A group of prosthetic clinics needs a powered right hand with its forearm socket, for adults whose forearm ends about halfway. Wearers want to move single fingers, to press keys or play an instrument, and still carry shopping. Each finger must bend on its own. The thumb must come opposite the fingers and go back to the side without help from the other hand. Control comes from eight muscle sites on the forearm. The wrist may be turned by the other hand.

The clinics lend hands out while others are repaired, so these get knocks, sweat and splashes. A technician with hand tools must be able to part hand and socket, and to change one finger within half an hour.

The maker is a precision machining shop with small moulding presses. Moulds must pay back within 1,800 hands. It has no orthopaedic craftsmen, so nothing can be shaped to the wearer by hand.

| Need | Target or limit |
|---|---|
| Volume | 600 a year |
| Works cost | €3,000 at most, socket included |
| Mass with socket and battery | 820 g |
| Wrist joint to longest fingertip | 210 mm at most |
| Width across the knuckles | 92 mm at most |
| Lift at any one fingertip or the thumb | 0.5 kg |
| Finger from open to closed | 1 s at most |
| Bag on four hooked fingers, power off | 30 kg |
| Push on a fingertip, any posture | 60 N |
| Knock on the thumb's tip | 40 N |
| Wrist | turns 80° or more each way, holds 1.5 N m |
| Supply | 7.4 V pack, safe to IEC 60601-1 |
| Limb to fit | 220 mm round at the muscle sites, elbow 76 mm wide |

---

**What the loads ask of a knuckle**

1. *The bag sets the holding torque.* It hangs about 30 mm from the knuckles: 300 N / 4 × 30 mm = 2.25 N m per finger, with no current.

2. *The fingertip sets the driving torque.* The tip moves by the knuckle and by the joint beyond it, so the middle finger's effective lever is 77 + 1.23 × 38 = 124 mm. Lifting 0.5 kg takes 4.9 N × 124 mm = 0.61 N m.

**Six motors in a hand**

3. *The finger motors lie in the palm.* A 12 mm gearmotor is 38 mm long, and a short finger's first segment measures 31 mm between hinges, so it can't go there. Tendons from the forearm would be twisted by the wrist. Each motor therefore lies behind its knuckle, 9.25 mm above the hinge. The housings are 16.4 mm wide, on knuckles 20.5 to 21 mm apart across the palm.

4. *A worm holds the bag.* Spur gears would need a brake on every joint. A single-start worm, module 0.5 and 6 mm in pitch diameter, has a lead angle of 4.8° and locks while friction stays above about 0.08. On a 24-tooth wheel the bag gives 2.25 N m / 6 mm = 375 N of thrust. A thrust ball bearing takes this in the housing, because it would wreck the gearhead. A 60 N push on a half-closed fingertip asks for more: 60 N × 124 mm / 6 mm = 1,240 N. With a cage and six balls the bearing is rated at 930 N static, which a push of 45 N reaches, and a wider one would strike the wheel. It therefore has ten balls and no cage: 930 N × 10 / 6 = 1,550 N. The motor's tang turns the worm but slides freely along its slot.

5. *Torque and speed.* Gearhead and worm give 36 × 24 = 864:1. At 0.67 A of useful current and an estimated 25% efficiency, 5.3 mN m/A × 0.67 A × 864 × 0.25 = 0.77 N m; I rate it at 0.75. Free speed is 12,700 rpm / 864, or 88°/s.

6. *One drive, six times.* Fingers, thumb swing and thumb bend share gearmotor, worm, guides and bearing. Drives sized for each joint might save grams, but the cost limit favours one set of parts and gauges.

**Fingers that survive a knock**

7. *One motor bends two joints.* A motor per joint would add four gearmotors, 90 g. Instead a bronze link crosses from the knuckle housing to the end segment's root. On a long finger its levers are 4.6 and 3.7 mm in the open position, so the middle joint there turns 1.23 times as fast as the knuckle.

8. *The wheel pushes and does not pull.* Fixed to the finger, it would take every blow from behind on its teeth. A lug on the toothed sector pushes a 3 mm pin to close the finger, and two spiral springs hold the pin to the lug. A struck finger folds and springs back.

9. *An open finger stands on its own stops.* A 60 N push makes 60 N × 74.5 mm = 4.5 N m at the knuckle. The first segment's lugs land under the housing's deck, the end root's heel lands on the segment's bridge, and the sector backs 1° off the pin.

**The thumb's root**

10. *Two crossed hinges, 18 mm apart.* A swing set by the other hand would be lighter, but the brief rules it out. The swing drive lies across the palm's heel. The bend motor fits inside the thumb, whose housing runs on as a metal bone for the plastic halves.

11. *A bellows covers the gap.* Sliding covers would pinch and let splashes in. A silicone boot and a thenar skin are bonded into one gaiter. It hooks round a ring on the frame, so the shells come off without it.

**A wrist that turns but spares its wires**

12. *Friction, with a hard limit.* A 250 N wave spring loads an acetal disc and a bronze washer: 250 N × 0.2 × 17.4 mm × 2 faces = 1.7 N m. A pin in a curved groove stops the turn at 90° each way, so the leads through the centre can't wind up. The bag's 300 N exceeds the spring, so after 0.1 mm of lift the retainer's rim carries the rest.

**Socket and supply**

13. *Two printed shells.* A laminated socket needs the craftsmen this maker lacks. Nylon powder printing takes the wearer's measures without a mould. The inner cup is 70 mm across at eight electrodes, which is 220 mm round, and its brim closes from 76 to 60 mm above the elbow. Battery and control box lie between wrist and cup.

14. *Current and safety.* Each motor is held to 1 A, so six draw 6 A behind a 6.3 A fuse. Charging is at 5 V through the wrist, the charger reads the pack's thermistor, and the hand is locked meanwhile.

**Making 600 a year**

- Housings, frame, first finger segments, end roots and thumb carrier: 7075 aluminium, milled. Both guide seats of a housing are bored in one set-up, since they fix the worm's 0.1 mm end play.
- Worms: 100Cr6, hardened, journals ground. Wheels: 420 steel, hobbed with a throat for line contact, then hardened.
- Guides and sleeves: bronze, turned. Links: bronze sheet, laser cut and reamed.
- Wrist hub, collar and retainer: 6061, turned.
- Shells: PC-ABS. Thumb halves and end segments: PA6-GF30. All are injection moulded with draft; the metal frame, not the shells, carries the palm's loads.
- Soft tips, boot, skin and palm pad: pressed rubber or silicone. Three end-segment lengths share one collar, so one fingertip mould serves all four fingers.
- Bought: gearmotors with encoders, thrust bearings, dowel pins, electrodes, battery, switch, port, seals, screws and the harness.

**Assembly and service**

1. Load each housing from the motor side: front guide, worm, thrust bearing with its balls set in grease, rear guide, gearmotor.
2. Build each finger complete, with springs and sector captive, and pin it into its housing.
3. Screw the four finger modules, then the thumb, to the frame; add wrist and boards.
4. Plug in a six-wire lead per motor. The thumb's lead passes through the gaiter; the wrist lead passes the hub in a grommet.
5. Fit gaiter and shells. Threads that touch PC-ABS get a varnish made for plastics, because ordinary thread locker cracks it.
6. Fill the inner socket, fit the switch in the outer one and screw the two together. Plug in the hand, fix it with four screws and press in the port's cap. Pack the harness with it.

To change a finger, undo six shell and palm screws, one plug and two module screws.

**Check against the brief**

The model below still lacks the shorter outer shell and the harness called for here. They hold up its release, and so do the sums still due on cost, moulds and wheel tooth, and the clinics' answer on the mass.

- Volume: to be tested; the processes are chosen for it, but no line has been timed.
- Cost and payback of the moulds: not costed; both sums are due before release. The common drive, single fingertip mould and printed socket serve it.
- Mass: missed. I estimate 940 g, without the harness; the sealed double socket is the main reason. The outer shell must end where the cup begins, with sealed covers over the electrodes; the saving and the strength of that joint have to be worked out. Would the clinics accept what then remains of the 120 g excess, plus the harness?
- Length: met, 103 + 39 + 47 = 189 mm.
- Width: met, 83 mm.
- Lift 0.5 kg: to be tested. The sum gives 0.75 against 0.61 N m, and against 4.9 N × 83 mm = 0.41 N m for the thumb, but rests on an estimated efficiency.
- Closing: 70° / 88°/s = 0.8 s running free; to be tested with start-up.
- Bag: teeth and bearings hold by calculation, 375 N against 1,300 N and 1,550 N; the worm's lock depends on friction in the grease, to be tested. Held by the elbow brim alone, the socket may be pulled off the arm by the bag. Every hand is therefore supplied with a bought harness, not in the model yet, at some cost: a shoulder saddle with a chest strap, whose two 20 mm straps pass the brim's slots. The wearer must put it on for heavy loads; its hold is to be tested.
- 60 N push: open finger met by calculation: 410 N on the heel's 4.3 × 0.9 mm is 106 MPa, the lugs' 620 N presses less, and 7075 yields near 500 MPa. Half-closed isn't shown. There 1,240 N stands against the bearing's 1,550 N, but only 5% under the estimated 1,300 N at which one wheel tooth yields. The wheel's hardness has to be specified and the tooth's strength at it worked out, then tested. Worm and wheel press on each other with 1,930 MPa, which their hardened flanks bear. The drive pin takes 60 N × 124 mm / 5.8 mm = 1,280 N and bends with an estimated 1,090 MPa, which hardened steel bears. The link is pressed with 60 N × 38 mm / 3.7 mm = 620 N and would buckle at about 1,280 N.
- Thumb knock: met by calculation. 40 N × 83 mm / 6 mm = 553 N on the bearing, and the drive pin bends with an estimated 590 MPa at most, which hardened steel bears.
- Wrist: 90° each way, met; 1.7 N m depends on friction, to be tested.
- Supply: 7.4 V met; IEC 60601-1 to be tested.
- Limb: met by the cup and brim sizes.
- Sweat, splashes and finger change: to be tested. The finger hinges are open and rely on grease.
- Parting hand and socket: met with a hex key, by four screws and three plugs.
- Single fingers and thumb: met by the drives, one per finger and two for the thumb, which swings 90° unaided. Whether eight electrodes can tell the fingers apart has to be tried on wearers.

Other weak spots: end play and backlash let a fingertip move about 2.7 mm. Worm wear is untried. The 1.2 Ah pack lasts about 8 hours at an estimated 0.15 A at rest, less with every grip. The bay needs some 150 mm between wrist and limb, which rules out longer limbs.

design.py (build123d, millimetres) builds the pieces and their assembly, and ends with product, the parts list, where each made piece names the folder of its shop programs. Its other words: bodies: what moves as one, the first standing still; joins: how the copies of a body hold; joints: a tree, each at 0 in the pose drawn; stops: copies that meet at the end of a range; loops: pins that close a linkage; couples: gears, screws, belts and cables; springs: their two ends; order: each copy with the way it comes from, and how far; show: about six seconds of the product at work; stands: false if it is held, hung or bolted down; mounted: what a wall, door or bench holds; bends: pressed aside as the other moves; carries: the load of its use; yearly: how many are made in a year; spec: the ratings, loads, sizes and flows of such a product; drives: what moves each axis; tools: tool points with their payload; harnesses: wires and cables with their ends, holds and runs, cut to length; tolerances: datums, sizes and fits that matter, by piece. Part 1 of 3:

FILE: design.py
"""Myoelectric right hand on its forearm socket: ten joints, six worm drives, a friction wrist."""
import functools
import math
from bisect import bisect
from itertools import accumulate

from build123d import *

CUT, KEEP = Mode.SUBTRACT, Mode.INTERSECT
ON_BASE = (Align.CENTER, Align.CENTER, Align.MIN)

# ---- The hand's frame: origin in the wrist face, X to the fingertips, Y to the thumb, Z out of the back
WRIST_HEIGHT = 46
FINGERS = ("index", "middle", "ring", "little")
KNUCKLES = ((100, 31, 7), (103, 10, 9.5), (101, -11, 8), (94, -31.5, 1.5))
FAN = (3, 1, 0, -1)
SHORT, LONG = 31, 39                      # knuckle to middle joint
FIRST = (SHORT, LONG, LONG, SHORT)
FINGER_RANGE, SWING_RANGE, BEND_RANGE, WRIST_RANGE = 70, 90, 55, 90
SWING_AT, CARRIER = (35, 24, -6), 18      # swing axis, and from there to the bend axis
SWING_OPEN, BEND_OPEN = 20, 18

# ---- A joint's frame: origin on the hinge, X along the open finger, Y to its back, Z along the hinge
MODULE, TEETH, SHIFT, WORM_D, PRESSURE, BACKLASH = 0.5, 24, 0.5, 6, 20, 0.03
LEAD = math.pi * MODULE
HELIX = math.degrees(math.atan(MODULE / WORM_D))
WHEEL_R = MODULE * TEETH / 2
WHEEL_TIP, CENTRES = WHEEL_R + (1 + SHIFT) * MODULE, WHEEL_R + SHIFT * MODULE + WORM_D / 2
WHEEL_RIM, THROAT_R, HOB_R = 7.1, 4, WORM_D / 2 + 1.3 * MODULE      # the wheel's rim stands up on both sides of the worm
WHEEL_HALF, HUB_D, HUB_HALF, SECTOR_WEB, LUG_TURN, HUB_SLOT = 2, 5.4, 4.7, 2.9, 17, 1.1
THROAT_HALF = math.sqrt(THROAT_R ** 2 - (WHEEL_TIP + THROAT_R - WHEEL_RIM) ** 2)
NOTCH_TURN, WHEEL_FLAT = 180 / TEETH, 4      # a thumb wheel's notch runs out into two gaps, and its idle side is flat
WORM_HALF, WORM_FRONT, WORM_REAR, END_PLAY = 4.5, 7.3, -10.8, 0.1
FRONT_JOURNAL, REAR_JOURNAL, FRONT_SEAT, REAR_SEAT, CHAMBER = 2.5, 3.02, 4.5, 9.25, 7.4
THRUST, RACE_T = (3, 8, 3.5), 1           # bore, outside and height of a thrust ball bearing F3-8M
THRUST_BACK = -WORM_HALF - THRUST[2]
TANG_SLOT, TANG_DEPTH, TANG_D = 1.2, 2, 2.8
MOTOR_D, MOTOR_L, MOTOR_FACE, NOSE_D, NOSE_L, NOSE_PITCH = 12, 38, -14, 10, 3, 0.75
RUN, PRESS, LEAD_IN = 0.04, 0.02, 0.3     # running play, interference and chamfer
PIN, ANCHOR_PIN, SMALL_PIN, BUSH_D, SPACER_D = 3, 2.5, 2, 4, 3.5
WHEEL_BORE = BUSH_D + PRESS + 0.03
GAP, LUG, LUG_R, CHEEK_IN, CHEEK, CHEEK_R = 4.8, 6.5, 3.8, 6.6, 8.2, 4.6
ROOF, DECK, DECK_FRONT, POCKET_BACK, CHEEK_BACK = 4.4, 6.5, 9.8, -7.3, -9.3
BARREL_R, CAP_R, CAP_FRONT, CAP_ROUND = 6.2, 5.2, 9, 3
FRONT_FLOOR, GUIDE_NOSE = CAP_FRONT - 1, (4.2, 0.7)      # the front guide bottoms on its nose, and takes the worm's thrust the other way
WHEEL_SLOT = (12, 6.4, 6.4)               # length, width, and height of its roof
FOOT_TOP, FOOT_SCREW = 2.9, 2.5
FOOT = {"knuckle": (-22, -5.5), "swing": (-22, -0.5), "bend": (-35, -1.4)}      # rear end and sole
FOOT_HOLES = {"knuckle": ((-10.4, 0), (-19, 0)), "swing": ((-18.5, 3.6), (-18.5, -3.6))}
FOOT_DOWEL = {"knuckle": -14.7, "swing": -11}
DOWEL_DEPTH = 3.2
BONE_HALF, BONE_TAPER, BONE_FILLET = 3.5, (9, 1.2), 3.1      # the bend housing's foot runs on into the thumb as its bone
BONE_DOWELS, BONE_DOWEL_L, BONE_SCREW, BONE_SEAT = ((22, 0.8), (32.2, 1.2)), 12, (27.1, 0.8), 5.6
DRIVE_R, THUMB_DRIVE_R, DRIVE_ANGLE = 5.8, 4.8, 12      # the pin that the wheel pushes
HOME_R, HOME_ANGLE, OVERRUN = 5.4, 205, 1      # the sector's stop pin; stops lie this many degrees past the range
FLANK, FRAME_EDGE, STOP_HALF = 20, 16.9, 7.5      # slope of the carrier's lugs, and the frame's edge that they stop on
ANCHOR_R, ANCHOR_ANGLE, CRANK_R, CRANK_ANGLE = 5.8, 245, 5, 144      # ends of the coupling link
LINK_T, LINK_W, LINK_EYE, ANCHOR_EYE = 2, 2.6, 2.1, 2.7
STRIP, HALF_TURNS, SPIRAL_PITCH = (0.25, 2.6), 7, 0.36      # the fingers' spiral torsion springs
HUB_GRIP, PRELOAD = 15, 90                # degrees that the first half turn is wound tighter than it sits, to keep the tab in the hub, and the others together wider
SPIRAL_IN, SPIRAL_OUT = (HUB_D + STRIP[0]) / 2, DRIVE_R - (PIN + STRIP[0]) / 2
TAB, TAB_R, HOOK, TAIL = 0.2, 0.65, 160, 0.6      # their two ends
FIRST_START, FIRST_ROOF, BRIDGE_END, FORK_R, FORK_FACE, PIN_HEAD = 10.4, 5.3, 5.5, 5.7, 6.9, 6
STOP_GAP, HEEL_HALF, HEEL_BEVEL = 0.01, 3.4, (1.3, 0.8)      # play at the open finger's two stops, and the heel on the middle joint's tongue
FACET = (7.85, 6.9)                       # height of the flat on a first segment's back, at its two ends
PAD_START, PAD_END, PAD_SEAT, PAD_HALF, PAD_T = 13, 9.6, -5.6, (5.4, 3.6), 1.5
TUNNEL_D, TUNNEL_Y, POCKET_R = 9.4, 0, 2.1      # the link's way over the floor that carries the pad
TONGUE_R, TONGUE_SLOT, SLOT_FLOOR, SHOULDER = 7, 2.5, 0.2, 6.2
TANG_END, TANG_HALF, TANG_FILLET = 15, (3, 4), 1.5
ROOT_DOWEL, ROOT_SCREW = (8.6, 0.9), (12.2, -0.3)
# Rows of a limb: x, y, heading, half height, half width, fullness
END_ROWS = {
    "long": ((SHOULDER, 0.3, 0, 6.7, 7.3, 3), (14, 0.1, -4, 6.4, 7.3, 2.8), (21, -0.7, -12, 5.8, 7.2, 2.6), (28, -2.8, -24, 5.4, 7.1, 2.5)),
    "medium": ((SHOULDER, 0.3, 0, 6.7, 7.3, 3), (11.5, 0.1, -5, 6.4, 7.3, 2.8), (16, -0.4, -12, 5.9, 7.2, 2.6), (22, -1.9, -22, 5.4, 7.1, 2.5)),
    "short": ((SHOULDER, 0.3, 0, 6.7, 7.3, 3), (9.5, 0.2, -4, 6.4, 7.3, 2.8), (12.7, 0.1, -9, 5.9, 7.2, 2.6), (18, -0.8, -19, 5.4, 7.1, 2.5))}
TIP_ROWS = ((0, 0, 0, 5.4, 7.1, 2.5), (4.5, -0.6, -7, 5.7, 7.1, 2.5), (9, -1.6, -11, 6, 7.1, 2.5), (13.5, -2.6, -12, 5.6, 6.9, 2.4))
SHUT_OFF = (-2.4, -0.2, 3, 5.55, 7.12, 2.5)      # from this row to the seam all three are alike: the fingertip's mould closes there
BACK_FLAT, NAIL, SCREW_WELL = 0.62, (10, 4.6, -28), (4.1, 5.8)      # the band along the back as a share of the width; start and slope of the nail
TIP_DOME, BLADE = 9.5, (14, 6, 3)         # the blade carries the soft tip
THUMB_ROWS = ((19.5, 8.3, 0, 12.8, 12.4, 2.4), (28, 8.7, 0, 12, 11.7, 2.4), (37, 9, 0, 11.1, 10.9, 2.4), (46, 9, -3, 10.7, 10.5, 2.4),
              (54, 7.7, -18, 10.9, 10.5, 2.4), (61, 3.8, -38, 10.2, 10.1, 2.3))
THUMB_TIP_ROWS = ((0, 0, 0, 10.2, 10.1, 2.3), (4, -0.3, -4, 9.6, 9.7, 2.3), (8, -0.7, -6, 9, 9.3, 2.3))
THUMB_DOME = 12
THUMB_WALL, THUMB_BLADE, THUMB_BARB, THUMB_SCREW, THUMB_RIB = 1.5, (12, 9, 3.6), (7.5, 3, 0.7), (56.6, 4.4), 44
THUMB_FACET, THUMB_NAIL = ((26, 12.2), (30.5, 10.7), (49, 9.8), (56, 12.2)), (7, 8.6, -24)      # x and z along the facet on each flank; start and slope of the nail
THUMB_RIM = (1.5, 0.8)                    # width and height of the rim under the boot's cuff
SLEEVE_AT, SLEEVE_L, SLEEVE_T, SLEEVE_EYE = 35.5, 6, 0.5, (7.35, 2.3)      # holds the thumb's lead to its motor
BOOT_BASE, BOOT_NECK = (-3.2, 6, 28, 17.8, 16.3, 2.6), (19.4, 8.1, 0, 14.6, 14, 2.5)
BOOT_ROOTS = ((-2.8, 5.2, 28, 11.7, 10.2, 4.6), (19.4, 7.5, 0, 9.6, 9.6, 2.8))      # inside of the folds at base and neck
BOOT_FOLDS, BOOT_WALL, FOLD_ROUND = 5, 0.6, (0.44, 0.2)      # a fold's round takes these shares of its half pitch and of its depth
CUFF_END, CUFF_T, CUFF_GRIP = 23.2, 1.5, 0.3      # the cuff is moulded so much smaller than the thumb
BOOT_MOUTH, SKIN_T = (13.2, 10.6, 5), 0.9      # half sizes and fullness of the hole in the two flanges that join boot and thenar skin

# ---- Palm. Rows: x, y0, y1, z0, z1, fullness above and below, rise toward the thumb
PALM_ROWS = ((0, -26.5, 26.5, -26.5, 26.5, 2.05, 2.05, 0), (9, -35.5, 33, -29.5, 26.9, 2.15, 2.45, 0), (22, -40, 41, -31, 28.1, 2.25, 2.8, 0.05),
             (35, -40.3, 44, -29, 29.3, 2.55, 2.9, 0.07), (50, -41, 43.5, -24, 29.8, 2.95, 3.1, 0.09), (70, -41.7, 42.5, -17.5, 29, 3.4, 3.7, 0.12),
             (88, -41.5, 41.5, -14, 27.7, 3.6, 4.3, 0.14), (108, -40, 40.5, -11, 25.5, 3.6, 4.3, 0.15))
WALL, COVER_WALL = 1.6, 2.2
DRAFT, SEAM, PALM_FRONT, HOOD_FRONT, HOOD_HALF, HOOD_ROLL = 2, 0.05, -5.3, 2.5, 7.4, 1.2
HOOD_ROUNDS, HOOD_FLANK = (3.4, 1.1), 3   # blends at a hood's tip and root, and how far its flanks roll down
SCOOP = (21, 7.8, 7.5)                    # length behind the knuckles, half width, depth
SHIELD = (24, 19, 0.2, 11, 1.4)           # rear edge, half width there, its spread, corner radius, height
BUTTON_X, RING, RING_WALL, RING_SEAT, RING_FOOT, CROWN_R = 15.5, (21, 10.4), 1.7, 23, 16.5, 52
SHELL_SCREWS, HUB_FLAT, SEAT_T = ((5, 9.5), (5, -9.5)), 20.5, 1.5
POSTS, POST_L = ((66, 19.5), (66, -21)), 25
THENAR = ((12, -2), (58, 60), 10)         # corners and radius of the thumb's opening
SKIN_IN, SKIN_LAP, SKIN_SQUEEZE, SKIN_BEAD = COVER_WALL + 0.02, 2, 0.2, (1.4, 2.2)      # the thenar skin's rim, and its bead's width and height
CLAMP_TOP, CLAMP_BAR, CLAMP_SILL, CLAMP_EAR = 4, 3.4, -18, (5.4, 2)      # the gaiter ring
CLAMP_SCREWS = ((15.5, 9.7), (54.5, 9.7))
PALM_PAD = ((71.5, -29), (86.5, 29), 6)
FRAME_LOW, FRAME_TOP, RIB_TOP, BAR_TOP, BAR_HALF, BAR_END = -9, -6.5, -3.4, 2, 15, 12
FRAME_SCREWS, FRAME_DOWEL, FRAME_GRIP = ((8, -3.5), (-8, -3.5)), (12.6, -6.6), 2.5
BOARD, BOARD_T, BOARD_POST = ((9.5, -22), (46.6, 22)), 1.2, 20
BOARD_HOLES = ((15.5, 17), (15.5, -17), (43.7, 0))
BOARD_Z, KEY_HEIGHT, KEY_GAP = FRAME_TOP + BOARD_POST, 2, 0.15
RING_FLANGE, SKIRT_OUT, SKIRT_IN, KEY_RIM, KEY_WEB = 1.2, 2, 0.6, 0.8, 0.5

# ---- Wrist, along its own Z: the hand's X
WRIST_D, RING_T, SOCKET_SCREW_AT = 53, 3, -10.5
SOCKET_SCREW_ANGLES = [90 + side * off_top for off_top in (55, 100) for side in (1, -1)]
SPIGOT_D, SPIGOT_END, SOCKET_GRIP, SOCKET_THREAD = 47, -21, 2.4, (4.4, 5.2)
HUB_OD, HUB_TOP, HUB_WEB, HUB_RECESS, JOURNAL, HUB_BORE, WIRE_HOLE = 48, 8, 3.5, 36, 30, 24, 9
JOURNAL_END, HUB_END, RETAINER_THREAD, RETAINER_D, SEAL_AT = -12.9, -18.1, 28, 37, -6
SLEEVE_D, DISC_D, DISC_T, COLLAR_FACE, COLLAR_WEB, COLLAR_RECESS = 32, 39, 1.2, -0.4, -10, 37.6
STOP_R, STOP_GROOVE, WASHER_T, SPRING_ROOM, WRIST_LIFT = 21.9, (2.5, 2), 1.5, 35.2, 0.1
DISC_PRESS = 0.05
DISC_BORE = JOURNAL + DISC_PRESS          # pressing the bush in closes its bore by as much
WRIST_BOARD_D, WRIST_BOARD_T, WRIST_BOARD_HOLE, WRIST_BOARD_R, WRIST_BOARD_ANGLES = 46.6, 1.6, 11, 20.7, (90, 210, 330)
PORT, PORT_R = (10, 4, 4), 20.9           # magnetic charging socket
PORT_WINDOW, PORT_SEAT = ((-3.5, -6.5), (3.5, 6.5), 2.5), 26      # the tunnel to it, and the flat that its cap lies on
CAP_T, CAP_LAP, CAP_PLUG, CAP_SQUEEZE, CAP_TAB = 1.2, 1.2, 2.2, 0.2, 4
STUD_AT, STUD, STRAP_W = 10.5, (2.4, 3.2, 1.3), 4.4      # the cap's tether; the stud's neck, head and neck length
SPIGOT_SEAL, SPIGOT_SEAL_AT, SEAL_CORD, SEAL_GROOVE = 45, -13.9, 1.5, 2

# ---- Socket. Its frame leans toward the little finger; rows: distance behind the bend, radius
SOCKET_BEND, SOCKET_LEAN, SOCKET_WALL, SOCKET_L = -15, 5, 2, 236
SOCKET_ROWS = ((11, 29.3), (34, 32.8), (57, 35), (80, 36.1), (103, 36.6), (126, 36.9), (149, 37.2),
               (170, 39), (192, 42.6), (214, 45.2), (SOCKET_L, 46))      # toward the elbow
CUP_R, CUP_TAPER, CUP_WALL, CUP_END, CUP_DOME = 35, 6, 2, -134, 20      # for a limb 220 round at the electrodes
LANDS, LAND_PLAY, RIM, RIM_SCREW_AT = ((-153, -159, 35), (-224, -SOCKET_L, 43.2)), 0.15, 3, -231.3      # from, to, radius: where the two sockets bear
RIM_SEAL, RIM_SEAL_AT, RIM_GROOVE = (83, 2), -226.9, (83.3, 2.6)      # the O-ring between them, and its groove
# Inside of the brim: x, z, heading, half width, half height. It is 76 wide over the elbow's condyles and closes to 60 above them.
BRIM_ROWS = ((-254, 1, 9, 39, 37.5), (-268, 4.5, 20, 38, 38), (-286, 13, 30, 30, 35), (-296, 19.5, 35, 32.5, 37))
BRIM_WALL, BRIM_TRIM, ELBOW_HOLE, STRAP_SLOT = 2.6, ((-239, 14), (-256, 14), (-284, 35), (-316, -12)), (-280, -30, 40), (22, 3)
ELECTRODE, ELECTRODE_AT, ELECTRODE_PITCH, EAR_SEAT, EAR_T = (18, 10, 5), -205, 29, CUP_R + 4, 1.6
FLANGE, GASKET_W, GASKET_T, GASKET_ROOM = (35, 15, 5), 2, 1, 0.8
SHELF, SHELF_T, BATTERY, BOX_AT = (-48, 22), 2.4, (60, 31, 16), -80
TRAY_ROOF, TRAY_WALL, FOAM_T, FOAM_W, FOAM_GAP, FINGER_ROOM = -4.7, 1.5, 2, 10, 1.45, 16
MAIN_BOARD, MAIN_T, MAIN_HOLES = (46, 36), 1.2, ((19.5, 14.5), (-19.5, 14.5), (-19.5, -14.5), (19.5, -14.5))
BOX, BOX_WALL, BOX_SEAT, BOX_EAR, LID_GRIP = (50.4, 40.4, 12), 1.6, 3.7, 28.5, 4.6
SWITCH_AT, SWITCH_SEAT, SWITCH_PITCH, SWITCH_KNOB, SWITCH_WALL = -78, -33, 24, 7.3, 2.4
SWITCH_SLOT, SWITCH_GASKET = ((-5, -2.5), (5, 2.5), 1), ((-15, -4.5), (15, 4.5), 2)


def polar(radius, angle):
    return radius * math.cos(math.radians(angle)), radius * math.sin(math.radians(angle))


DRIVE_PIN, ANCHOR, CRANK = polar(DRIVE_R, DRIVE_ANGLE), polar(ANCHOR_R, ANCHOR_ANGLE), polar(CRANK_R, CRANK_ANGLE)
THUMB_DRIVE_PIN, HOME_PIN = polar(THUMB_DRIVE_R, DRIVE_ANGLE), polar(HOME_R, HOME_ANGLE)
ALONG_X = Plane.YZ.location               # turns a piece's Z into X
KNUCKLE_FRAMES = [Pos(*at) * Rot(0, 0, fan) * Rot(90, 0, 0) for at, fan in zip(KNUCKLES, FAN)]
SWING_FRAME = Pos(*SWING_AT) * ALONG_X
SOCKET_FRAME = Pos(SOCKET_BEND, 0, 0) * Rot(0, 0, SOCKET_LEAN)
BATTERY_PLACE = Pos(SHELF[0] - 2 - BATTERY[0] / 2, 0, TRAY_ROOF - FOAM_GAP - BATTERY[2] / 2)


# ---------------------------------------------------------------- features that many pieces use
def rod(at, way, d, length, end_d=None):
    """A cylinder, or a cone if the far end differs."""
    plane = Plane(origin=at, z_dir=way)
    return Solid.make_cylinder(d / 2, length, plane) if end_d is None else Solid.make_cone(d / 2, end_d / 2, length, plane)


def drafted(at, way, d, length, draft=1):
    """A boss or cored hole that grows by its draft; a negative draft narrows it."""
    return rod(at, way, d, length, d + 2 * length * math.tan(math.radians(draft)))


def block(low, high):
    return Solid.make_box(*(b - a for a, b in zip(low, high)), Plane(origin=low))


def drill(at, way, d, depth):
    add(rod(at, way, d, depth), mode=CUT)


def cross_hole(at, d):
    drill((*at, -20), (0, 0, 1), d, 40)


def tapped(at, way, d, core, thread, depth):
    """A blind thread, with the core hole running on under it."""
    drill(at, way, d, thread)
    drill(at, way, core, depth)


def turned(*corners):
    """A half section (radius, z) revolved about Z."""
    with BuildSketch(Plane.XZ) as section:
        Polygon(*corners, align=None)
    revolve(section.sketch.faces(), Axis.Z)


def sleeve(bore, outside, length, edge):
    r, big = bore / 2, outside / 2
    turned((r, 0), (big - edge, 0), (big, edge), (big, length - edge), (big - edge, length), (r, length))


def pad(corners, low, high, grow=0):
    """A rounded rectangle from corner to corner, extruded along Z."""
    (x0, y0), (x1, y1), radius = corners
    with BuildPart() as part:
        with BuildSketch(Plane.XY.offset(low)):
            with Locations(((x0 + x1) / 2, (y0 + y1) / 2)):
                RectangleRounded(x1 - x0 + 2 * grow, y1 - y0 + 2 * grow, radius + grow)
        extrude(amount=high - low)
    return part.part


def tapered(*levels):
    """A straight loft through rounded rectangles: (plane, length, width, corner radius)."""
    wires = []
    for plane, length, width, radius in levels:
        with BuildSketch(plane) as level:
            RectangleRounded(length, width, radius)
        wires.append(level.sketch.face().outer_wire())
    return Solid.make_loft(wires, ruled=True)


def racetrack(inset, z0, z1, draft):
    """The light ring's outline, less an inset at z0, narrowing by the draft toward z1."""
    insets = ((z0, inset), (z1, inset + abs(z1 - z0) * math.tan(math.radians(draft))))
    return tapered(*((Plane.XY.offset(z), RING[1] - 2 * k, RING[0] - 2 * k, RING[1] / 2 - k - 0.2) for z, k in insets))


# ---------------------------------------------------------------- sculpted bodies
def arch(half, high, fullness, count, flat=0.0):
    """Evenly spaced points on half a superellipse, leaning in from its base by the draft. It begins above a flat, if it has one."""
    lean, fine = math.tan(math.radians(DRAFT)) * high, []
    for k in range(801):
        c, s = polar(1, k * 180 / 800)
        rise = abs(s) ** (2 / fullness) if 0 < k < 800 else 0
        fine.append(((half - lean * rise) * math.copysign(abs(c) ** (2 / fullness), c), high * rise))
    if flat:
        crease = half - lean * flat
        stretch = (half + crease) / (half + crease * (1 - flat ** fullness) ** (1 / fullness))
        fine = [(crease, flat * high), *(((a + half) * stretch - half, b) for a, b in fine if a < 0 or b > flat * high)]
    run = [0, *accumulate(math.dist(a, b) for a, b in zip(fine, fine[1:]))]
    points = []
    for s in (run[-1] * k / count for k in range(1, count)):
        i = bisect(run, s) - 1
        points.append(tuple(a + (b - a) * (s - run[i]) / (run[i + 1] - run[i]) for a, b in zip(fine[i], fine[i + 1])))
    return [fine[0], *points, fine[-1]]


def row_frame(row):
    return Pos(row[0], row[1], 0) * Rot(0, 0, row[2])


def between(rows, places, place):
    """The row at a place, on curves that pass through the given rows and never overshoot them."""
    steps = [b - a for a, b in zip(places, places[1:])]
    rates = [[(v - u) / h for u, v in zip(a, b)] for a, b, h in zip(rows, rows[1:], steps)]
    slopes = [rates[0], *([2 * p * q / (p + q) if p * q > 0 else 0 for p, q in zip(a, b)] for a, b in zip(rates, rates[1:])), rates[-1]]
    k = min(max(bisect(places, place) - 1, 0), len(steps) - 1)
    t, h = (place - places[k]) / steps[k], steps[k]
    return [(1 + 2 * t) * (1 - t) ** 2 * a + t * (1 - t) ** 2 * h * p + t * t * (3 - 2 * t) * b + t * t * (t - 1) * h * q
            for a, b, p, q in zip(rows[k], rows[k + 1], slopes[k], slopes[k + 1])]


def even(rows, count=12):
    """The rows at even steps: a loft through uneven ones bulges."""
    places = [0, *accumulate(math.hypot(math.dist(a[:2], b[:2]), b[3] - a[3]) for a, b in zip(rows, rows[1:]))]
    return [between(rows, places, places[-1] * k / count) for k in range(count + 1)]


def section(row, wall=0.0, side=0, flat=0.0):
    """A limb's outline at one row. flat: the share of its width that a flat band on its back takes."""
    x, y, heading, high, wide, fullness = row
    up, centre = Vector(*polar(1, heading + 90)), Vector(x, y)
    outline, edges = arch(high - wall, wide - wall, fullness, 12, flat), []
    step, ridge = math.dist(*outline[:2]), centre + up * (high - wall)
    for way in (side,) if side else (1, -1):
        points = [centre + up * a + Vector(0, 0, way * b) for a, b in outline]
        ends = [(Vector(0, 0, way * k) - up * math.tan(math.radians(DRAFT))) * step for k in (1, -1)]
        if flat:
            ends[0] = (points[1] - points[0]) * 2 - (points[2] - points[0]) / 2
            edges.append(Edge.make_line(ridge, points[0]))
        edges.append(Edge.make_spline(points, ends, parameters=list(range(13)), scale=False))
    return Wire(edges + ([Edge.make_line(points[-1], ridge)] if side else []))


def limb(rows, wall=0.0, side=0, flat=0.0):
    """A smooth body through rows, symmetric about XY; side 1 or -1 gives the half on that side."""
    return Solid.make_loft([section(row, wall, side, flat) for row in rows])


def stacked(*runs, flat=0.0):
    """A body that is smooth through each run of rows, and goes straight from one run to the next."""
    links = [(a[-1], b[0]) for a, b in zip(runs, runs[1:]) if math.dist(a[-1], b[0]) > 0.01]
    faces = [face for rows in (*runs, *links) if len(rows) > 1 for face in Shell.make_loft([section(row, flat=flat) for row in rows]).faces()]
    return Solid(Shell(faces + [Face(section(row, flat=flat)) for row in (runs[0][0], runs[-1][-1])])).fix()


def domed(rows, depth):
    """The rows, closed by a dome beyond the last."""
    x, y, heading, high, wide, fullness = rows[-1]
    dome = []
    for angle in (20, 38, 54, 68, 78, 84):
        shrink, ahead = polar(1, angle)
        dx, dy = polar(depth * ahead, heading)
        dome.append((x + dx, y + dy, heading, high * shrink, wide * shrink, fullness))
    return even((*rows, *dome), 20)


def moved_on(row, distance):
    dx, dy = polar(distance, row[2])
    return (row[0] + dx, row[1] + dy, *row[2:])


def palm_row(x):
    return between(PALM_ROWS, [row[0] for row in PALM_ROWS], x)


def ease(t):
    t = min(max(t, 0), 1)
    return t * t * (3 - 2 * t)


def scoops(x, y):
    """Depth of the three hollows between the knuckles, and of the roll at each hood's tip and flanks."""
    length, half, depth = SCOOP
    total = 0
    for a, b in zip(KNUCKLES, KNUCKLES[1:]):
        behind = max((a[0] + b[0]) / 2 - 2 - x, 0) / length
        total += depth * ease(1.15 * (1 - math.hypot(behind ** 2.2, (y - (a[1] + b[1]) / 2 - (b[2] - a[2]) / 5) / half)))
    for knuckle in KNUCKLES:
        aside = abs(y - knuckle[1])
        total += HOOD_ROLL * ease((x - knuckle[0] + 3) / 12) * ease(1.6 - aside / 9)
        total += HOOD_FLANK * ease((x - knuckle[0] + 9) / 9) * ease((aside - 4) / 4) * ease((13 - aside) / 5) * (KNUCKLES[3][1] < y < KNUCKLES[0][1])
    return total


def shield(x, y):
    """Height of the raised panel on the back, which fades toward the knuckles."""
    rear, half, spread, radius, height = SHIELD
    dx, dy = rear + radius - x, abs(y) - (half + spread * (x - rear) - radius)
    inside = radius - math.hypot(max(dx, 0), max(dy, 0)) - min(max(dx, dy), 0)
    return height * ease(inside / 3.6 + 0.5) * ease((92 - x) / 40)


@functools.cache
def palm_outline(x, side):
    _, y0, y1, z0, z1, above, below, rise = palm_row(x)
    half, middle = (y1 - y0) / 2, (y0 + y1) / 2
    if side < 0:
        return [Vector(0, middle + a, -b) for a, b in arch(half, -z0, below, 28)]
    return [Vector(0, middle + a, b * (1 + rise * a / half) - scoops(x, middle + a)) for a, b in arch(half, z1, above, 64)]


@functools.cache
def palm(side, inset=0.0, past=1, front=PALM_ROWS[-1][0]):
    """The back (1) or the palm side (-1) of the hand, inset from the skin. An inset body runs past the wrist face and the parting."""
    wires, step = [], 2 if side > 0 else 4
    for x in range(-step, front + 1, step):
        here, ahead, points = palm_outline(x, side), palm_outline(x + 0.1, side), []
        for k, point in enumerate(here):
            along = here[min(k + 1, len(here) - 1)] - here[max(k - 1, 0)]
            out = (Vector(0, along.Z, -along.Y * (0 < k < len(here) - 1)) * side).normalized()
            point = point - out * inset * math.hypot(1, (ahead[k] - point).dot(out) / 0.1)
            points.append(point + Vector(x, 0, shield(x, point.Y) * (side > 0)))
        low = [Vector(x, p.Y, -side * past) for p in (points[-1], points[0])] if inset else []
        corners = [points[-1], *low, points[0]]
        wires.append(Wire([Edge.make_spline(points, parameters=list(range(len(points)))), *(Edge.make_line(a, b) for a, b in zip(corners, corners[1:]))]))
    return Solid.make_loft(wires)


def on_knuckle(k, x, across):
    """Where a point of a finger's frame lies in the hand's plan."""
    point = (KNUCKLE_FRAMES[k] * Pos(x, 0, -across)).position
    return point.X, point.Y


@functools.cache
def palm_plan(side, inset=0.0):
    """The drafted prism that trims a shell: square at the wrist, stepped along the knuckles, with a hood over each on the back."""
    wires = []
    for height in (-2 if inset else SEAM, 36):
        lean = height * math.tan(math.radians(1.5))
        front, blends = [], []
        for k in range(4):
            web, hood, half = PALM_FRONT - inset - lean, HOOD_FRONT - lean + 0.5, HOOD_HALF - lean + 0.4
            outer = (30 if k == 0 else CHEEK + 1.5, -30 if k == 3 else -CHEEK - 1.5)
            hoods = [(web, half), (hood, half), (hood, -half), (web, -half)] if side > 0 and not inset else []
            shift = [toward * (1.2 * (lean + inset) - 0.6) for toward in ((0, -1), (-1, 1), (1, 1), (1, 0))[k]]
            front += [on_knuckle(k, *p) for p in ((web, outer[0] + shift[0]), *hoods, (web, outer[1] + shift[1]))]
            blends += [((*on_knuckle(k, *p), side * height), HOOD_ROUNDS[p[0] == web]) for p in hoods]
        rear = -1 if inset else lean * 0.4
        outline = Face(Wire.make_polygon([(*p, side * height) for p in ((rear, 60), *front, (rear, -60))]))
        for corner, radius in blends:
            outline = outline.fillet_2d(radius, outline.vertices().sort_by_distance(corner)[:1])
        wires.append(outline.outer_wire())
    return Solid.make_loft(wires, ruled=True)


@functools.cache
def finger_window(side):
    """The cut-out for a knuckle housing; it widens toward the parting."""
    wide, cap, deck = CHEEK + 0.3, CAP_R + 0.3, DECK + 0.3
    with BuildPart() as part:
        with BuildSketch(Plane.YZ.offset(CHEEK_BACK - 0.4)):
            if side > 0:
                Polygon((-12, -wide - 0.3), (deck, -wide), (deck, -cap - 0.1), (CENTRES + 0.2, -cap), (CENTRES + 0.2, cap), (deck, cap + 0.1), (deck, wide), (-12, wide + 0.3), align=None)
                with Locations((CENTRES, 0)):
                    Circle(math.hypot(cap, 0.2))
            else:
                Polygon((-8.6, -wide), (1, -wide - 0.2), (1, wide + 0.2), (-8.6, wide), align=None)
        extrude(amount=16)
    return part.part


def shell_features(side):
    """What a shell has beside its wall: bosses, what the core cuts away, and what the cavity cuts away."""
    out, back = (0, 0, side), (0, 0, -side)
    bosses = [drafted((*at, side * HUB_FLAT), out, 6.6, 9) for at in SHELL_SCREWS]
    by_core = [frame * finger_window(side) for frame in KNUCKLE_FRAMES]
    by_cavity = [drafted((*at, side * (HUB_FLAT + SEAT_T)), out, 4.2, 9) + drafted((*at, side * HUB_FLAT), out, 2.3, 3) for at in SHELL_SCREWS]
    if side > 0:
        post_top = FRAME_TOP + POST_L
        bosses += [drafted((*at, post_top), out, 5.6, 13) for at in POSTS] + [Pos(BUTTON_X, 0, 0) * racetrack(-1.3, RING_SEAT, 30, -1)]
        by_core += [rod((*at, post_top - 1), out, 3, 4) + drafted((*at, post_top + 3), out, 2.6, 2.5 + 3 * (at[1] > 0), -1) for at in POSTS]
        by_core += [Pos(BUTTON_X, 0, 0) * racetrack(-0.1, RING_SEAT - 1, 31, 1)]
    else:
        bosses += [drafted((*at, FRAME_LOW), out, 7, 12) for at in POSTS]
        by_cavity += [drafted((*at, FRAME_LOW - SEAT_T), out, 4.3, 12) + drafted((*at, FRAME_LOW), out, 2.3, 3) for at in POSTS]
        by_core.append(rod((-1, 0, 1), (1, 0, 0), HUB_OD + 2.6, 2.5))      # clears the hub
        (x0, y0), (x1, y1), radius = THENAR
        by_core += [tapered(*((Plane(((x0 + x1) / 2, (y0 + y1) / 2, z)), x1 - x0 + 2 * k, y1 - y0 + 2 * k, radius + k) for z, k in ((-35, -0.6), (0.5, 0.3))))]
    return bosses, by_core, by_cavity


@functools.cache
def shell_skin(side):
    return palm(side) & palm_plan(side)


@functools.cache
def shell_room(side):
    return (palm(side, WALL if side > 0 else COVER_WALL) & palm_plan(side, WALL)).cut(*shell_features(side)[0])


# ---------------------------------------------------------------- covers
def shell(side):
    _, by_core, by_cavity = shell_features(side)
    with BuildPart() as part:
        add(shell_skin(side))
        add(shell_room(side), mode=CUT)
        add(by_core + by_cavity, mode=CUT)
    return part.part


def make_back_shell():
    return shell(1)


def make_palm_cover():
    return shell(-1)


def boot_mouth():
    return limb([moved_on((*BOOT_BASE[:3], *BOOT_MOUTH), way * (SKIN_T + 0.1)) for way in (-1, 1)])


def lining(inset):
    """The palm side round the thumb's opening, inset, and carried on up behind the back shell's edge."""
    return palm(-1, inset, CLAMP_TOP + 3, THENAR[1][0] + 10)


def thenar_bodies():
    """Outside and room of the skin that shuts the thumb's opening. It rises to a flange for the boot; its rim lies behind both shells and ends in a bead."""
    (wide, high), foot = SKIN_BEAD, moved_on((*BOOT_BASE[:3], BOOT_BASE[3] + 4, BOOT_BASE[4] + 2, BOOT_BASE[5]), -14)
    outline, above = (pad(THENAR, low, CLAMP_TOP + wide, SKIN_LAP + wide) for low in (-40, SEAM))
    mound = THUMB_FRAME * limb((foot, BOOT_BASE)) & pad(THENAR, -40, SEAM, -0.3)
    hollow = THUMB_FRAME * limb((moved_on(foot, -1), moved_on(BOOT_BASE, -SKIN_T)), SKIN_T) & pad(THENAR, -40, SEAM - SKIN_T, -0.3 - SKIN_T)
    lip = lining(0.1) & pad(THENAR, SEAM - 1.5, SEAM, 0.2)
    outside = (lining(SKIN_IN) & outline).fuse(mound, lip, lining(WALL + 0.1) & above)
    return outside, (lining(SKIN_IN + SKIN_T) & pad(THENAR, -40, CLAMP_TOP, SKIN_LAP)).fuse(hollow, lining(SKIN_IN + high) & outline)


def make_thenar_skin():
    outside, room = thenar_bodies()
    with BuildPart() as part:
        add(outside)
        add([room, THUMB_FRAME * boot_mouth()], mode=CUT)
    return part.part


def make_gaiter_ring():
    """Stands on the frame. The skin's bead is hooked round it, and the shells squeeze the skin's rim on it, so that they come off without the gaiter."""
    (x0, y0), (x1, _), radius = THENAR
    face, (wide, thick) = SKIN_IN + SKIN_T - SKIN_SQUEEZE, CLAMP_EAR
    with BuildPart() as part:
        add(pad(THENAR, -40, CLAMP_TOP, SKIN_LAP))
        add([pad(THENAR, -40, SEAM), block((x0 + radius, y0 - 5, CLAMP_SILL), (x1 - radius, y0 + 5, CLAMP_TOP))], mode=CUT)
        with BuildSketch(Plane.XY.offset(FRAME_LOW)):
            for (x, y), wall in zip(CLAMP_SCREWS, (x0 - SKIN_LAP / 2, x1 + SKIN_LAP / 2)):
                with Locations(((x + wall) / 2, y)):
                    Rectangle(abs(x - wall), wide)
                with Locations((x, y)):
                    Circle(wide / 2)
                    Circle(1.2, mode=CUT)
        extrude(amount=-thick)
        add(lining(face), mode=KEEP)
        add(lining(face + CLAMP_BAR) & pad(THENAR, FRAME_LOW, CLAMP_TOP + 1, SKIN_LAP + 1), mode=CUT)
    return part.part


def palm_pad_bodies():
    return pad(PALM_PAD, -30, -5), palm(-1, -1.1), palm(-1, -0.05)


def make_palm_pad():
    outline, outer, inner = palm_pad_bodies()
    with BuildPart() as part:
        add(outer)
        add(outline, mode=KEEP)
        add(inner, mode=CUT)
    return part.part


def crown(proud):
    """The curve of the back at the button."""
    top, slope = palm_row(BUTTON_X)[4], palm_row(BUTTON_X + 1)[4] - palm_row(BUTTON_X)[4]
    return Solid.make_cylinder(CROWN_R, 60, Plane((-30, 0, top + proud - CROWN_R * math.hypot(1, slope) - 30 * slope), x_dir=(0, 1, 0), z_dir=(1, 0, slope)))


def ring_bore():
    return racetrack(RING_WALL, RING_SEAT - RING_FLANGE, 31, 1) + racetrack(-SKIRT_IN, RING_SEAT - RING_FLANGE, RING_SEAT - 8, -1)


def make_light_ring():
    """Its skirt leads the light up from the lamps on the motor board."""
    with BuildPart() as part:
        add(racetrack(0, RING_SEAT, 30, 1))
        add(racetrack(-SKIRT_OUT, RING_FOOT, RING_SEAT, 1))
        add(crown(0.1), mode=KEEP)
        add(ring_bore(), mode=CUT)
    return part.part


def make_button():
    """A rubber key. Its rim is clamped between light ring and board; the cap rides on a thin web, which springs it back."""
    top, board = RING_SEAT - RING_FLANGE, BOARD_Z + BOARD_T
    with BuildPart() as part:
        add(racetrack(RING_WALL + 0.2, top, 30, 1))
        add(crown(0.2), mode=KEEP)
        add(racetrack(-SKIRT_IN - 0.05, top, board - 0.1, -1))
        add(racetrack(KEY_RIM - SKIRT_IN, top - KEY_WEB, board - 1, -1), mode=CUT)
        add(drafted((0, 0, board + KEY_HEIGHT + KEY_GAP), (0, 0, 1), 3, 5, 5))      # plunger
    return part.part


# ---------------------------------------------------------------- the drive of one joint
def housing(kind):
    """Holds gearmotor, worm and joint pin. The kinds differ in their foot."""
    rear, sole = FOOT[kind]
    with BuildPart() as part:
        with BuildSketch():
            chin = [(POCKET_BACK, sole), (ANCHOR[0] - 2, -7.8), (ANCHOR[0] + 1.4, -7.8), polar(CHEEK_R, -43)] if kind == "knuckle" else [(POCKET_BACK, sole), polar(CHEEK_R, 250)]
            heel = [(rear, sole + BONE_TAPER[1]), (rear + BONE_TAPER[0], sole)] if kind == "bend" else [(rear, sole)]
            Polygon((rear, FOOT_TOP), *heel, *chin, (CHEEK_R, 0), (CHEEK_R, ROOF), (DECK_FRONT, ROOF), (DECK_FRONT, DECK), (MOTOR_FACE, DECK), (MOTOR_FACE, FOOT_TOP), align=None)
            Circle(CHEEK_R)
        extrude(amount=CHEEK, both=True)
        with BuildSketch(Plane.XZ):
            centre = DECK_FRONT - CHEEK
            Polygon((rear, -BARREL_R), (CHEEK_BACK, -BARREL_R), (CHEEK_BACK, -CHEEK), (centre, -CHEEK), (centre, CHEEK), (CHEEK_BACK, CHEEK), (CHEEK_BACK, BARREL_R), (rear, BARREL_R), align=None)
            with Locations((centre, 0)):
                Circle(CHEEK)
            if kind == "bend":
                with Locations(*((MOTOR_FACE - 15, way * (BONE_HALF + 5)) for way in (1, -1))):
                    RectangleRounded(30, 10, BONE_FILLET, mode=CUT)
        extrude(amount=10, both=True, mode=KEEP)
        with BuildSketch(Plane.XZ.offset(-CENTRES), mode=Mode.PRIVATE) as barrel:
            Polygon((MOTOR_FACE, 0), (CAP_FRONT, 0), (CAP_FRONT, CAP_R), (POCKET_BACK + 0.5, CAP_R), (POCKET_BACK - 2, BARREL_R), (MOTOR_FACE, BARREL_R), align=None)
            fillet(barrel.vertices().sort_by_distance((CAP_FRONT, CAP_R, 0))[0], CAP_ROUND)
            fillet(barrel.vertices().sort_by_distance((POCKET_BACK + 0.5, CAP_R, 0))[0], CAP_ROUND)
        half = barrel.sketch.face()
        revolve(half, Axis((0, CENTRES, 0), (-1, 0, 0)), 180)
        extrude([half, half.mirror(Plane.XY)], CENTRES - DECK, dir=(0, -1, 0))
        with BuildSketch(Plane.XZ.offset(-ROOF)):
            with Locations((POCKET_BACK + 15, 0)):
                RectangleRounded(30, 2 * CHEEK_IN, 1.6)
        extrude(amount=15, mode=CUT)
        with BuildSketch(Plane.XZ.offset(-WHEEL_SLOT[2])):
            RectangleRounded(*WHEEL_SLOT[:2], 1.6)
        extrude(amount=5, mode=CUT)
        for d, end in ((NOSE_D, MOTOR_FACE + NOSE_L + 1.2), (REAR_SEAT, THRUST_BACK), (THRUST[1] + 0.1, LEAD_IN - WORM_HALF), (CHAMBER, WORM_HALF + LEAD_IN),
                       (FRONT_SEAT, WORM_FRONT + END_PLAY), (FRONT_SEAT - 0.1, FRONT_FLOOR)):
            drill((MOTOR_FACE, CENTRES, 0), (1, 0, 0), d, end - MOTOR_FACE)
        cross_hole((0, 0), PIN - PRESS)
        if kind == "knuckle":
            cross_hole(ANCHOR, ANCHOR_PIN - PRESS)
            cross_hole(HOME_PIN, SMALL_PIN - PRESS)
        if kind == "bend":
            for x, y in BONE_DOWELS:
                cross_hole((-x, y), SMALL_PIN - PRESS)
            cross_hole((-BONE_SCREW[0], BONE_SCREW[1]), 2.2)
        else:
            drill((FOOT_DOWEL[kind], sole, 0), (0, 1, 0), SMALL_PIN + RUN, DOWEL_DEPTH)
            for x, z in FOOT_HOLES[kind]:
                tapped((x, sole, z), (0, 1, 0), FOOT_SCREW, 2.05, *((6.4, 7.4) if x > MOTOR_FACE else (FOOT_TOP - sole,) * 2))
    return part.part


def make_knuckle_housing():
    return housing("knuckle")


def make_swing_housing():
    return housing("swing")


def make_bend_housing():
    return housing("bend")


def worm_blank():
    front, rear, tip = (FRONT_JOURNAL - RUN) / 2, (REAR_JOURNAL - RUN) / 2, WORM_D / 2 + MODULE
    return ((front - LEAD_IN, WORM_FRONT), (front, WORM_FRONT - LEAD_IN), (front, WORM_HALF), (tip, WORM_HALF), (tip, -WORM_HALF),
            (rear, -WORM_HALF), (rear, WORM_REAR + LEAD_IN), (rear - LEAD_IN, WORM_REAR))


def make_worm():
    """Single start, right hand, self-locking. The gearmotor's tang slides in the slot."""
    root, over = WORM_D / 2 - 1.25 * MODULE, WORM_D / 2 + 1.2 * MODULE
    narrow, wide = (LEAD / 4 + (r - WORM_D / 2) * math.tan(math.radians(PRESSURE)) for r in (root, over))
    with BuildPart() as part:
        turned((0, WORM_FRONT), *worm_blank(), (0, WORM_REAR))
        with BuildLine():
            Helix(LEAD, LEAD, WORM_D / 2)
        with BuildSketch(Plane.XZ):
            Polygon((root, -narrow), (over, -wide), (over, wide), (root, narrow), align=None)
        groove = sweep(is_frenet=True, mode=Mode.PRIVATE)
        for k in range(-4, 4):
            add(Pos(0, 0, k * LEAD) * groove, mode=CUT)
        add(block((-3, -TANG_SLOT / 2, WORM_REAR), (3, TANG_SLOT / 2, WORM_REAR + TANG_DEPTH)), mode=CUT)
    return part.part


def flank_point(height, z, way):
    """The point of a wheel's flank that the worm touches at a height over the hinge, z off the middle."""
    drop, slant = CENTRES - height, math.tan(math.radians(PRESSURE))
    r = math.hypot(drop, z)
    on_worm = way * (LEAD / 4 + BACKLASH / 2 - (r - WORM_D / 2) * slant) + MODULE / 2 * math.atan2(z, drop)
    touch = (WHEEL_R - height) / (way * slant * drop / r + MODULE / 2 * z / r ** 2)
    return Vector(height, touch, z).rotate(Axis.Z, math.degrees((on_worm - touch) / WHEEL_R))


def tooth_gap():
    """What the worm's thread sweeps out of a wheel, centred on X. The flanks wrap the worm and touch it along a line."""
    wires = []
    for z in (k * (WHEEL_HALF + 0.1) / 3 for k in range(-3, 4)):
        root, top = CENTRES - math.sqrt(HOB_R ** 2 - z ** 2), WHEEL_TIP + 0.05
        left, right = ([flank_point(root + (top - root) * k / 3, z, way) for k in range(4)] for way in (1, -1))
        middle = (left[0] + right[0]) / 2
        floor = Vector(middle.X, middle.Y).normalized() * root + Vector(0, 0, z)
        wires.append(Wire([*map(Edge.make_spline, (left[::-1], [left[0], floor, right[0]], right)), Edge.make_line(right[-1], left[-1])]))
    return Solid.make_loft(wires)


@functools.cache
def wheel_blank():
    """A throated worm wheel on a long hub, one tooth centred on X."""
    hub = HUB_D / 2
    with BuildPart() as part:
        with BuildSketch(Plane.XZ):
            with BuildLine():
                ThreePointArc((WHEEL_RIM, -THROAT_HALF), (WHEEL_TIP, 0), (WHEEL_RIM, THROAT_HALF))
                for way in (1, -1):
                    Polyline([(r, way * z) for r, z in ((WHEEL_RIM, THROAT_HALF), (WHEEL_RIM, WHEEL_HALF), (hub, WHEEL_HALF), (hub, HUB_HALF - 0.2), (hub - 0.2, HUB_HALF), (WHEEL_BORE / 2, HUB_HALF))])
                Line((WHEEL_BORE / 2, HUB_HALF), (WHEEL_BORE / 2, -HUB_HALF))
            make_face()
        revolve(axis=Axis.Z)
        with PolarLocations(0, TEETH, 180 / TEETH):
            add(tooth_gap(), mode=CUT)
    return part.part


def sector_relief():
    """What is milled off a wheel to pass the coupling link. One edge is the lug that pushes the drive pin, the other meets the stop pin."""
    with BuildSketch() as relief:
        lug, home = PIN / 2, HOME_ANGLE - OVERRUN - DRIVE_ANGLE
        heel = Vector(*polar(SMALL_PIN / 2, home - 90))
        Polygon((0, lug), heel, heel + polar(11, home), (-11, -11), (11, -11), (11, lug), align=None)
        Circle(SECTOR_WEB, mode=CUT)
        fillet([v for v in relief.vertices() if abs(math.hypot(v.X, v.Y) - SECTOR_WEB) < 0.01 and (v.Y > 0.5 or v.X < 0)], 1.1)
    return relief.sketch


def hub_slot():
    """Takes the inner tab of a spring, which bends round its upper edge."""
    edge = TAB_R - STRIP[0] / 2
    with BuildSketch() as slot:
        Polygon((0, -edge), (TAB_R - SPIRAL_IN, -edge), (TAB_R - SPIRAL_IN, 0), (-4, 0), (-4, -edge - HUB_SLOT), (0, -edge - HUB_SLOT), align=None)
        with Locations((TAB_R - SPIRAL_IN, 0)):
            Circle(edge - 0.01, mode=CUT)
    return slot.sketch

def make_worm_sector():
    """Lug and heel each run out into a tooth, so that the pins bear inside their faces."""
    turn = Rot(0, 0, -LUG_TURN)
    with BuildPart() as part:
        add(wheel_blank())
        extrude(turn * sector_relief(), HUB_HALF, both=True, mode=CUT)
        for way in (1, -1):
            extrude(Pos(0, 0, way * WHEEL_HALF) * turn * hub_slot(), HUB_HALF, dir=(0, 0, way), mode=CUT)
    return part.part


def make_thumb_wheel():
    """Its notch straddles the drive pin, so that it drives both ways; the flat keeps the teeth off the boot."""
    with BuildPart() as part:
        add(wheel_blank())
        with BuildSketch(Rot(0, 0, -NOTCH_TURN)):
            SlotCenterPoint((WHEEL_RIM, 0), (THUMB_DRIVE_R - 0.2, 0), PIN + RUN)
            with Locations((0, -WHEEL_FLAT)):
                Rectangle(2 * WHEEL_RIM, WHEEL_RIM, align=(Align.CENTER, Align.MAX))
        extrude(amount=HUB_HALF, both=True, mode=CUT)
    return part.part


# bore, outside, length and edge of the plain turned sleeves
FRONT_GUIDE = (FRONT_JOURNAL, FRONT_SEAT + PRESS, FRONT_FLOOR - WORM_HALF - END_PLAY, 0.2)
REAR_GUIDE = (REAR_JOURNAL, REAR_SEAT + PRESS, THRUST_BACK - MOTOR_FACE - NOSE_L, 0.2)
PIVOT_BUSH = (PIN + RUN, BUSH_D + PRESS, LUG - GAP, 0.1)
FORK_SLEEVE = (PIN + RUN, BUSH_D + PRESS, 2 * LUG, 0.2)
LINK_SLEEVE = (ANCHOR_PIN + RUN, SPACER_D + PRESS, 2 * LUG, 0.2)


def guide_nose():
    (_, outside, length, edge), (nose, long) = FRONT_GUIDE, GUIDE_NOSE
    return [(nose / 2, length), (nose / 2, length - long), (outside / 2, length - long - edge)]


def make_front_guide():
    bore, outside, length, edge = FRONT_GUIDE
    with BuildPart() as part:
        turned((bore / 2, length), *guide_nose(), (outside / 2, edge), (outside / 2 - edge, 0), (bore / 2, 0))
    return part.part


def make_rear_guide():
    with BuildPart() as part:
        sleeve(*REAR_GUIDE)
    return part.part


def make_pivot_bush():
    with BuildPart() as part:
        sleeve(*PIVOT_BUSH)
    return part.part


def make_fork_sleeve():
    """Pressed through both lugs of a fork: it keeps the wheel in the fork, and runs on the joint pin."""
    with BuildPart() as part:
        sleeve(*FORK_SLEEVE)
    return part.part


def make_link_sleeve():
    """Pressed into the link's eye: it centres the link between the cheeks, and runs on the anchor pin."""
    with BuildPart() as part:
        sleeve(*LINK_SLEEVE)
    return part.part


SPRING_START = (TAB + TAB_R - SPIRAL_IN, -TAB_R)


def spring_bends():
    """Angle and radius from the tab in the hub, through the spiral's half turns, to the hook round the drive pin."""
    radii = [SPIRAL_IN + k * SPIRAL_PITCH / 2 for k in range(HALF_TURNS)] + [SPIRAL_OUT]
    return [(-90, TAB_R), *((-180, (start + end) / 2) for start, end in zip(radii, radii[1:])), (HOOK, (PIN + STRIP[0]) / 2)]


@functools.cache
def spring_path():
    with BuildLine() as path:
        edge = PolarLine(SPRING_START, TAB, 180)
        for angle, radius in spring_bends():
            edge = JernArc(edge @ 1, edge % 1, radius, angle)
        PolarLine(edge @ 1, TAIL, HOOK - 90)
    return path.wire()


def make_finger_spring():
    with BuildPart() as part:
        with BuildSketch(Plane(SPRING_START, x_dir=(0, 1, 0), z_dir=(-1, 0, 0))):
            Rectangle(*STRIP)
        sweep(path=spring_path())
    return part.part


def make_thrust_race():
    """The bearing's fixed washer, with the balls."""
    with BuildPart() as part:
        sleeve(THRUST[0] + 0.2, THRUST[1], THRUST[2] - RACE_T, 0.1)
    return part.part


def make_thrust_ring():
    """The bearing's washer that turns with the worm."""
    with BuildPart() as part:
        sleeve(THRUST[0], THRUST[1] - 0.2, RACE_T, 0.1)
    return part.part


def make_gearmotor():
    with BuildPart() as part:
        turned((0, -MOTOR_L), (MOTOR_D / 2 - 0.5, -MOTOR_L), (MOTOR_D / 2, 0.5 - MOTOR_L), (MOTOR_D / 2, 0), (NOSE_D / 2, 0), (NOSE_D / 2, NOSE_L - 0.4),
               (NOSE_D / 2 - 0.4, NOSE_L), (1.52, NOSE_L), (1.52, -2), (0, -2))
    return part.part


def make_gearmotor_shaft():
    """3 mm shaft with two flats."""
    with BuildPart() as part:
        add(rod((0, 0, -2), (0, 0, 1), 3, NOSE_L + 1.8))
        add(rod((0, 0, 0), (0, 0, 1), TANG_D, NOSE_L + TANG_DEPTH))
        for y in (TANG_SLOT / 2 - 0.02, -TANG_SLOT / 2 + 0.02 - 2):
            add(block((-2, y, NOSE_L + 0.1), (2, y + 2, 10)), mode=CUT)
    return part.part


# ---------------------------------------------------------------- fingers
def first_rows(length):
    return ((-6, 0.4, 0, 8.3, 8.1, 2.7), (length * 0.25, 0.4, 0, 8, 7.9, 2.7), (length * 0.55, 0.6, 0, 7.2, 7.6, 2.9), (length * 0.85, 0.8, 0, 6.5, 7.7, 4), (length + 8, 0.8, 0, 6.5, 7.7, 4.4))


def first_profile(length):
    """Seen along the hinge: lugs that land under the deck, the seat that stops the fold on the link's sleeve, body with its flat back, and fork."""
    angle, radius = ANCHOR_ANGLE + FINGER_RANGE, SPACER_D / 2 + math.radians(OVERRUN) * ANCHOR_R
    seat = polar(ANCHOR_R, angle)
    with BuildSketch() as profile:
        Polygon((0, LUG_R), (0, 0), polar(LUG_R, angle - 25), polar(ANCHOR_R - radius + 0.05, angle), seat, (seat[0] + radius + 0.8, seat[1]), (8.7, PAD_SEAT), (length, PAD_SEAT),
                (length + polar(FORK_R, 60)[0], polar(FORK_R, 60)[1]), (length - 0.6, FACET[1]), (length - BRIDGE_END, FACET[1]), (FIRST_START, FACET[0]),
                (FIRST_START, ROOF - STOP_GAP), (3, ROOF - STOP_GAP), align=None)
        Circle(LUG_R)
        with Locations((length, 0)):
            Circle(FORK_R)
        with Locations(seat):
            Circle(radius, mode=CUT)
    return profile.sketch


def first_segment(length):
    """A channel in which the coupling link runs, closed by a floor under the pad."""
    with BuildPart() as part:
        add(limb(even(first_rows(length))))
        extrude(first_profile(length), 10, both=True, mode=KEEP)
        for way in (1, -1):
            drill((0, 0, way * LUG), (0, 0, way), 2 * FIRST_START - 2.8, 3)
            drill((length, 0, way * FORK_FACE), (0, 0, way), PIN_HEAD + 0.4, 3)
            with BuildSketch(Plane.YZ):      # lead-in round the lug's nose
                Polygon((LUG_R - 2 * LEAD_IN, way * (LUG + LEAD_IN)), (LUG_R + LEAD_IN, way * (LUG + LEAD_IN)), (LUG_R + LEAD_IN, way * (LUG - 2 * LEAD_IN)), align=None)
            revolve(axis=Axis.Z, revolution_arc=180, mode=CUT)
        with BuildSketch(Plane.XZ.offset(-FIRST_ROOF)):
            with Locations((PAD_START - 15, 0), (length - PAD_END + 15, 0)):
                RectangleRounded(30, 2 * GAP, POCKET_R)
        extrude(amount=20, mode=CUT)
        drill((0, TUNNEL_Y, 0), (1, 0, 0), TUNNEL_D, length)
        add(block((length - BRIDGE_END, 0, -GAP), (length + 10, 12, GAP)), mode=CUT)
        cross_hole((0, 0), BUSH_D)
        cross_hole(DRIVE_PIN, PIN - PRESS)
        cross_hole((length, 0), PIN)
    return part.part


def make_long_first_segment():
    return first_segment(LONG)


def make_short_first_segment():
    return first_segment(SHORT)


def finger_pad(length):
    """Cut from sheet, and glued with its whole face to the segment's floor; Z points out of the finger."""
    with BuildPart() as part:
        with BuildSketch() as outline:
            Polygon((PAD_START, PAD_HALF[0]), (PAD_START, -PAD_HALF[0]), (length - PAD_END, -PAD_HALF[1]), (length - PAD_END, PAD_HALF[1]), align=None)
            fillet(outline.vertices(), 2)
        extrude(amount=PAD_T)
    return part.part


def make_long_finger_pad():
    return finger_pad(LONG)


def make_short_finger_pad():
    return finger_pad(SHORT)


def link_ends(length):
    return ANCHOR, (length + CRANK[0], CRANK[1])


def link(length):
    span = math.dist(*link_ends(length))
    with BuildPart() as part:
        with BuildSketch() as outline:
            Rectangle(span, LINK_W, align=(Align.MIN, Align.CENTER))
            Circle(ANCHOR_EYE)
            with Locations((span, 0)):
                Circle(LINK_EYE)
            fillet([v for v in outline.vertices() if 0.5 < v.X < span - 0.5], 1.5)
            Circle(SPACER_D / 2, mode=CUT)
            with Locations((span, 0)):
                Circle((SMALL_PIN + RUN) / 2, mode=CUT)
        extrude(amount=LINK_T / 2, both=True)
    return part.part


def make_long_link():
    return link(LONG)


def make_short_link():
    return link(SHORT)


def make_end_root():
    """The tongue of the middle joint, slotted for the link, with a tang for the end segment. Its heel butts on the first segment's bridge."""
    heel = STOP_GAP - BRIDGE_END
    with BuildPart() as part:
        with BuildSketch():
            with BuildLine():
                ThreePointArc((0, TONGUE_R), polar(TONGUE_R, 135), polar(TONGUE_R, 180))
                RadiusArc((-TONGUE_R, 0), (FORK_R - TONGUE_R, -FORK_R), -FORK_R)
                Polyline((FORK_R - TONGUE_R, -FORK_R), (SHOULDER, -FORK_R), (SHOULDER, TONGUE_R - 0.3), (0, TONGUE_R))
            make_face()
        extrude(amount=HUB_HALF, both=True)
        with BuildSketch():
            Polygon((0, 0), (0, TONGUE_R), (heel + HEEL_BEVEL[0], TONGUE_R), (heel, TONGUE_R - HEEL_BEVEL[1]), (heel, 0), align=None)
        extrude(amount=HEEL_HALF, both=True)
        add(block((SHOULDER, -TANG_HALF[0], -TANG_HALF[1]), (TANG_END, *TANG_HALF)))
        chamfer(part.edges().filter_by(Axis.Z).group_by(Axis.X)[-1], 0.6)
        fillet([e for e in part.edges().filter_by(Axis.Z) if math.dist((e.center().X, abs(e.center().Y)), (SHOULDER, TANG_HALF[0])) < 0.01], TANG_FILLET)
        add(block((-TONGUE_R, -TONGUE_R, -TONGUE_SLOT / 2), (SLOT_FLOOR, TONGUE_R, TONGUE_SLOT / 2)), mode=CUT)
        cross_hole((0, 0), BUSH_D)
        cross_hole(CRANK, SMALL_PIN - PRESS)
        cross_hole(ROOT_DOWEL, SMALL_PIN - PRESS)
        cross_hole(ROOT_SCREW, 2)
    return part.part


def end_socket(kind):
    """The room for the root's tang, cored on toward the tip."""
    high, wide = (2 * half + 0.2 for half in TANG_HALF)
    x, y = END_ROWS[kind][-1][:2]
    levels = [(SHOULDER - 1, 0, high + 2 * TANG_FILLET + 0.1, wide + 0.7), (SHOULDER + 0.1, 0, high + 2 * TANG_FILLET, wide + 0.6),
              (SHOULDER + TANG_FILLET, 0, high + 0.2, wide + 0.2), (TANG_END + 0.3, 0, high, wide)]
    if x > TANG_END + 6:
        levels.append((x - 3, -high / 2 + 0.2 + (high + y * 0.8) / 2, high + y * 0.8, wide - 0.6))
    return Solid.make_loft([Wire.make_rect(h, w, Plane.YZ.offset(at).shift_origin((at, mid, 0))) for at, mid, h, w in levels], ruled=True)


def blade(size, side):
    """Half of the blade that a soft tip sits on."""
    length, high, thick = size
    return tapered(*((Plane((length / 2 - 1, -1, side * z)), length + 2 - k, high - k, 0.9) for z, k in ((0, 0), (thick / 2, 0.15))))
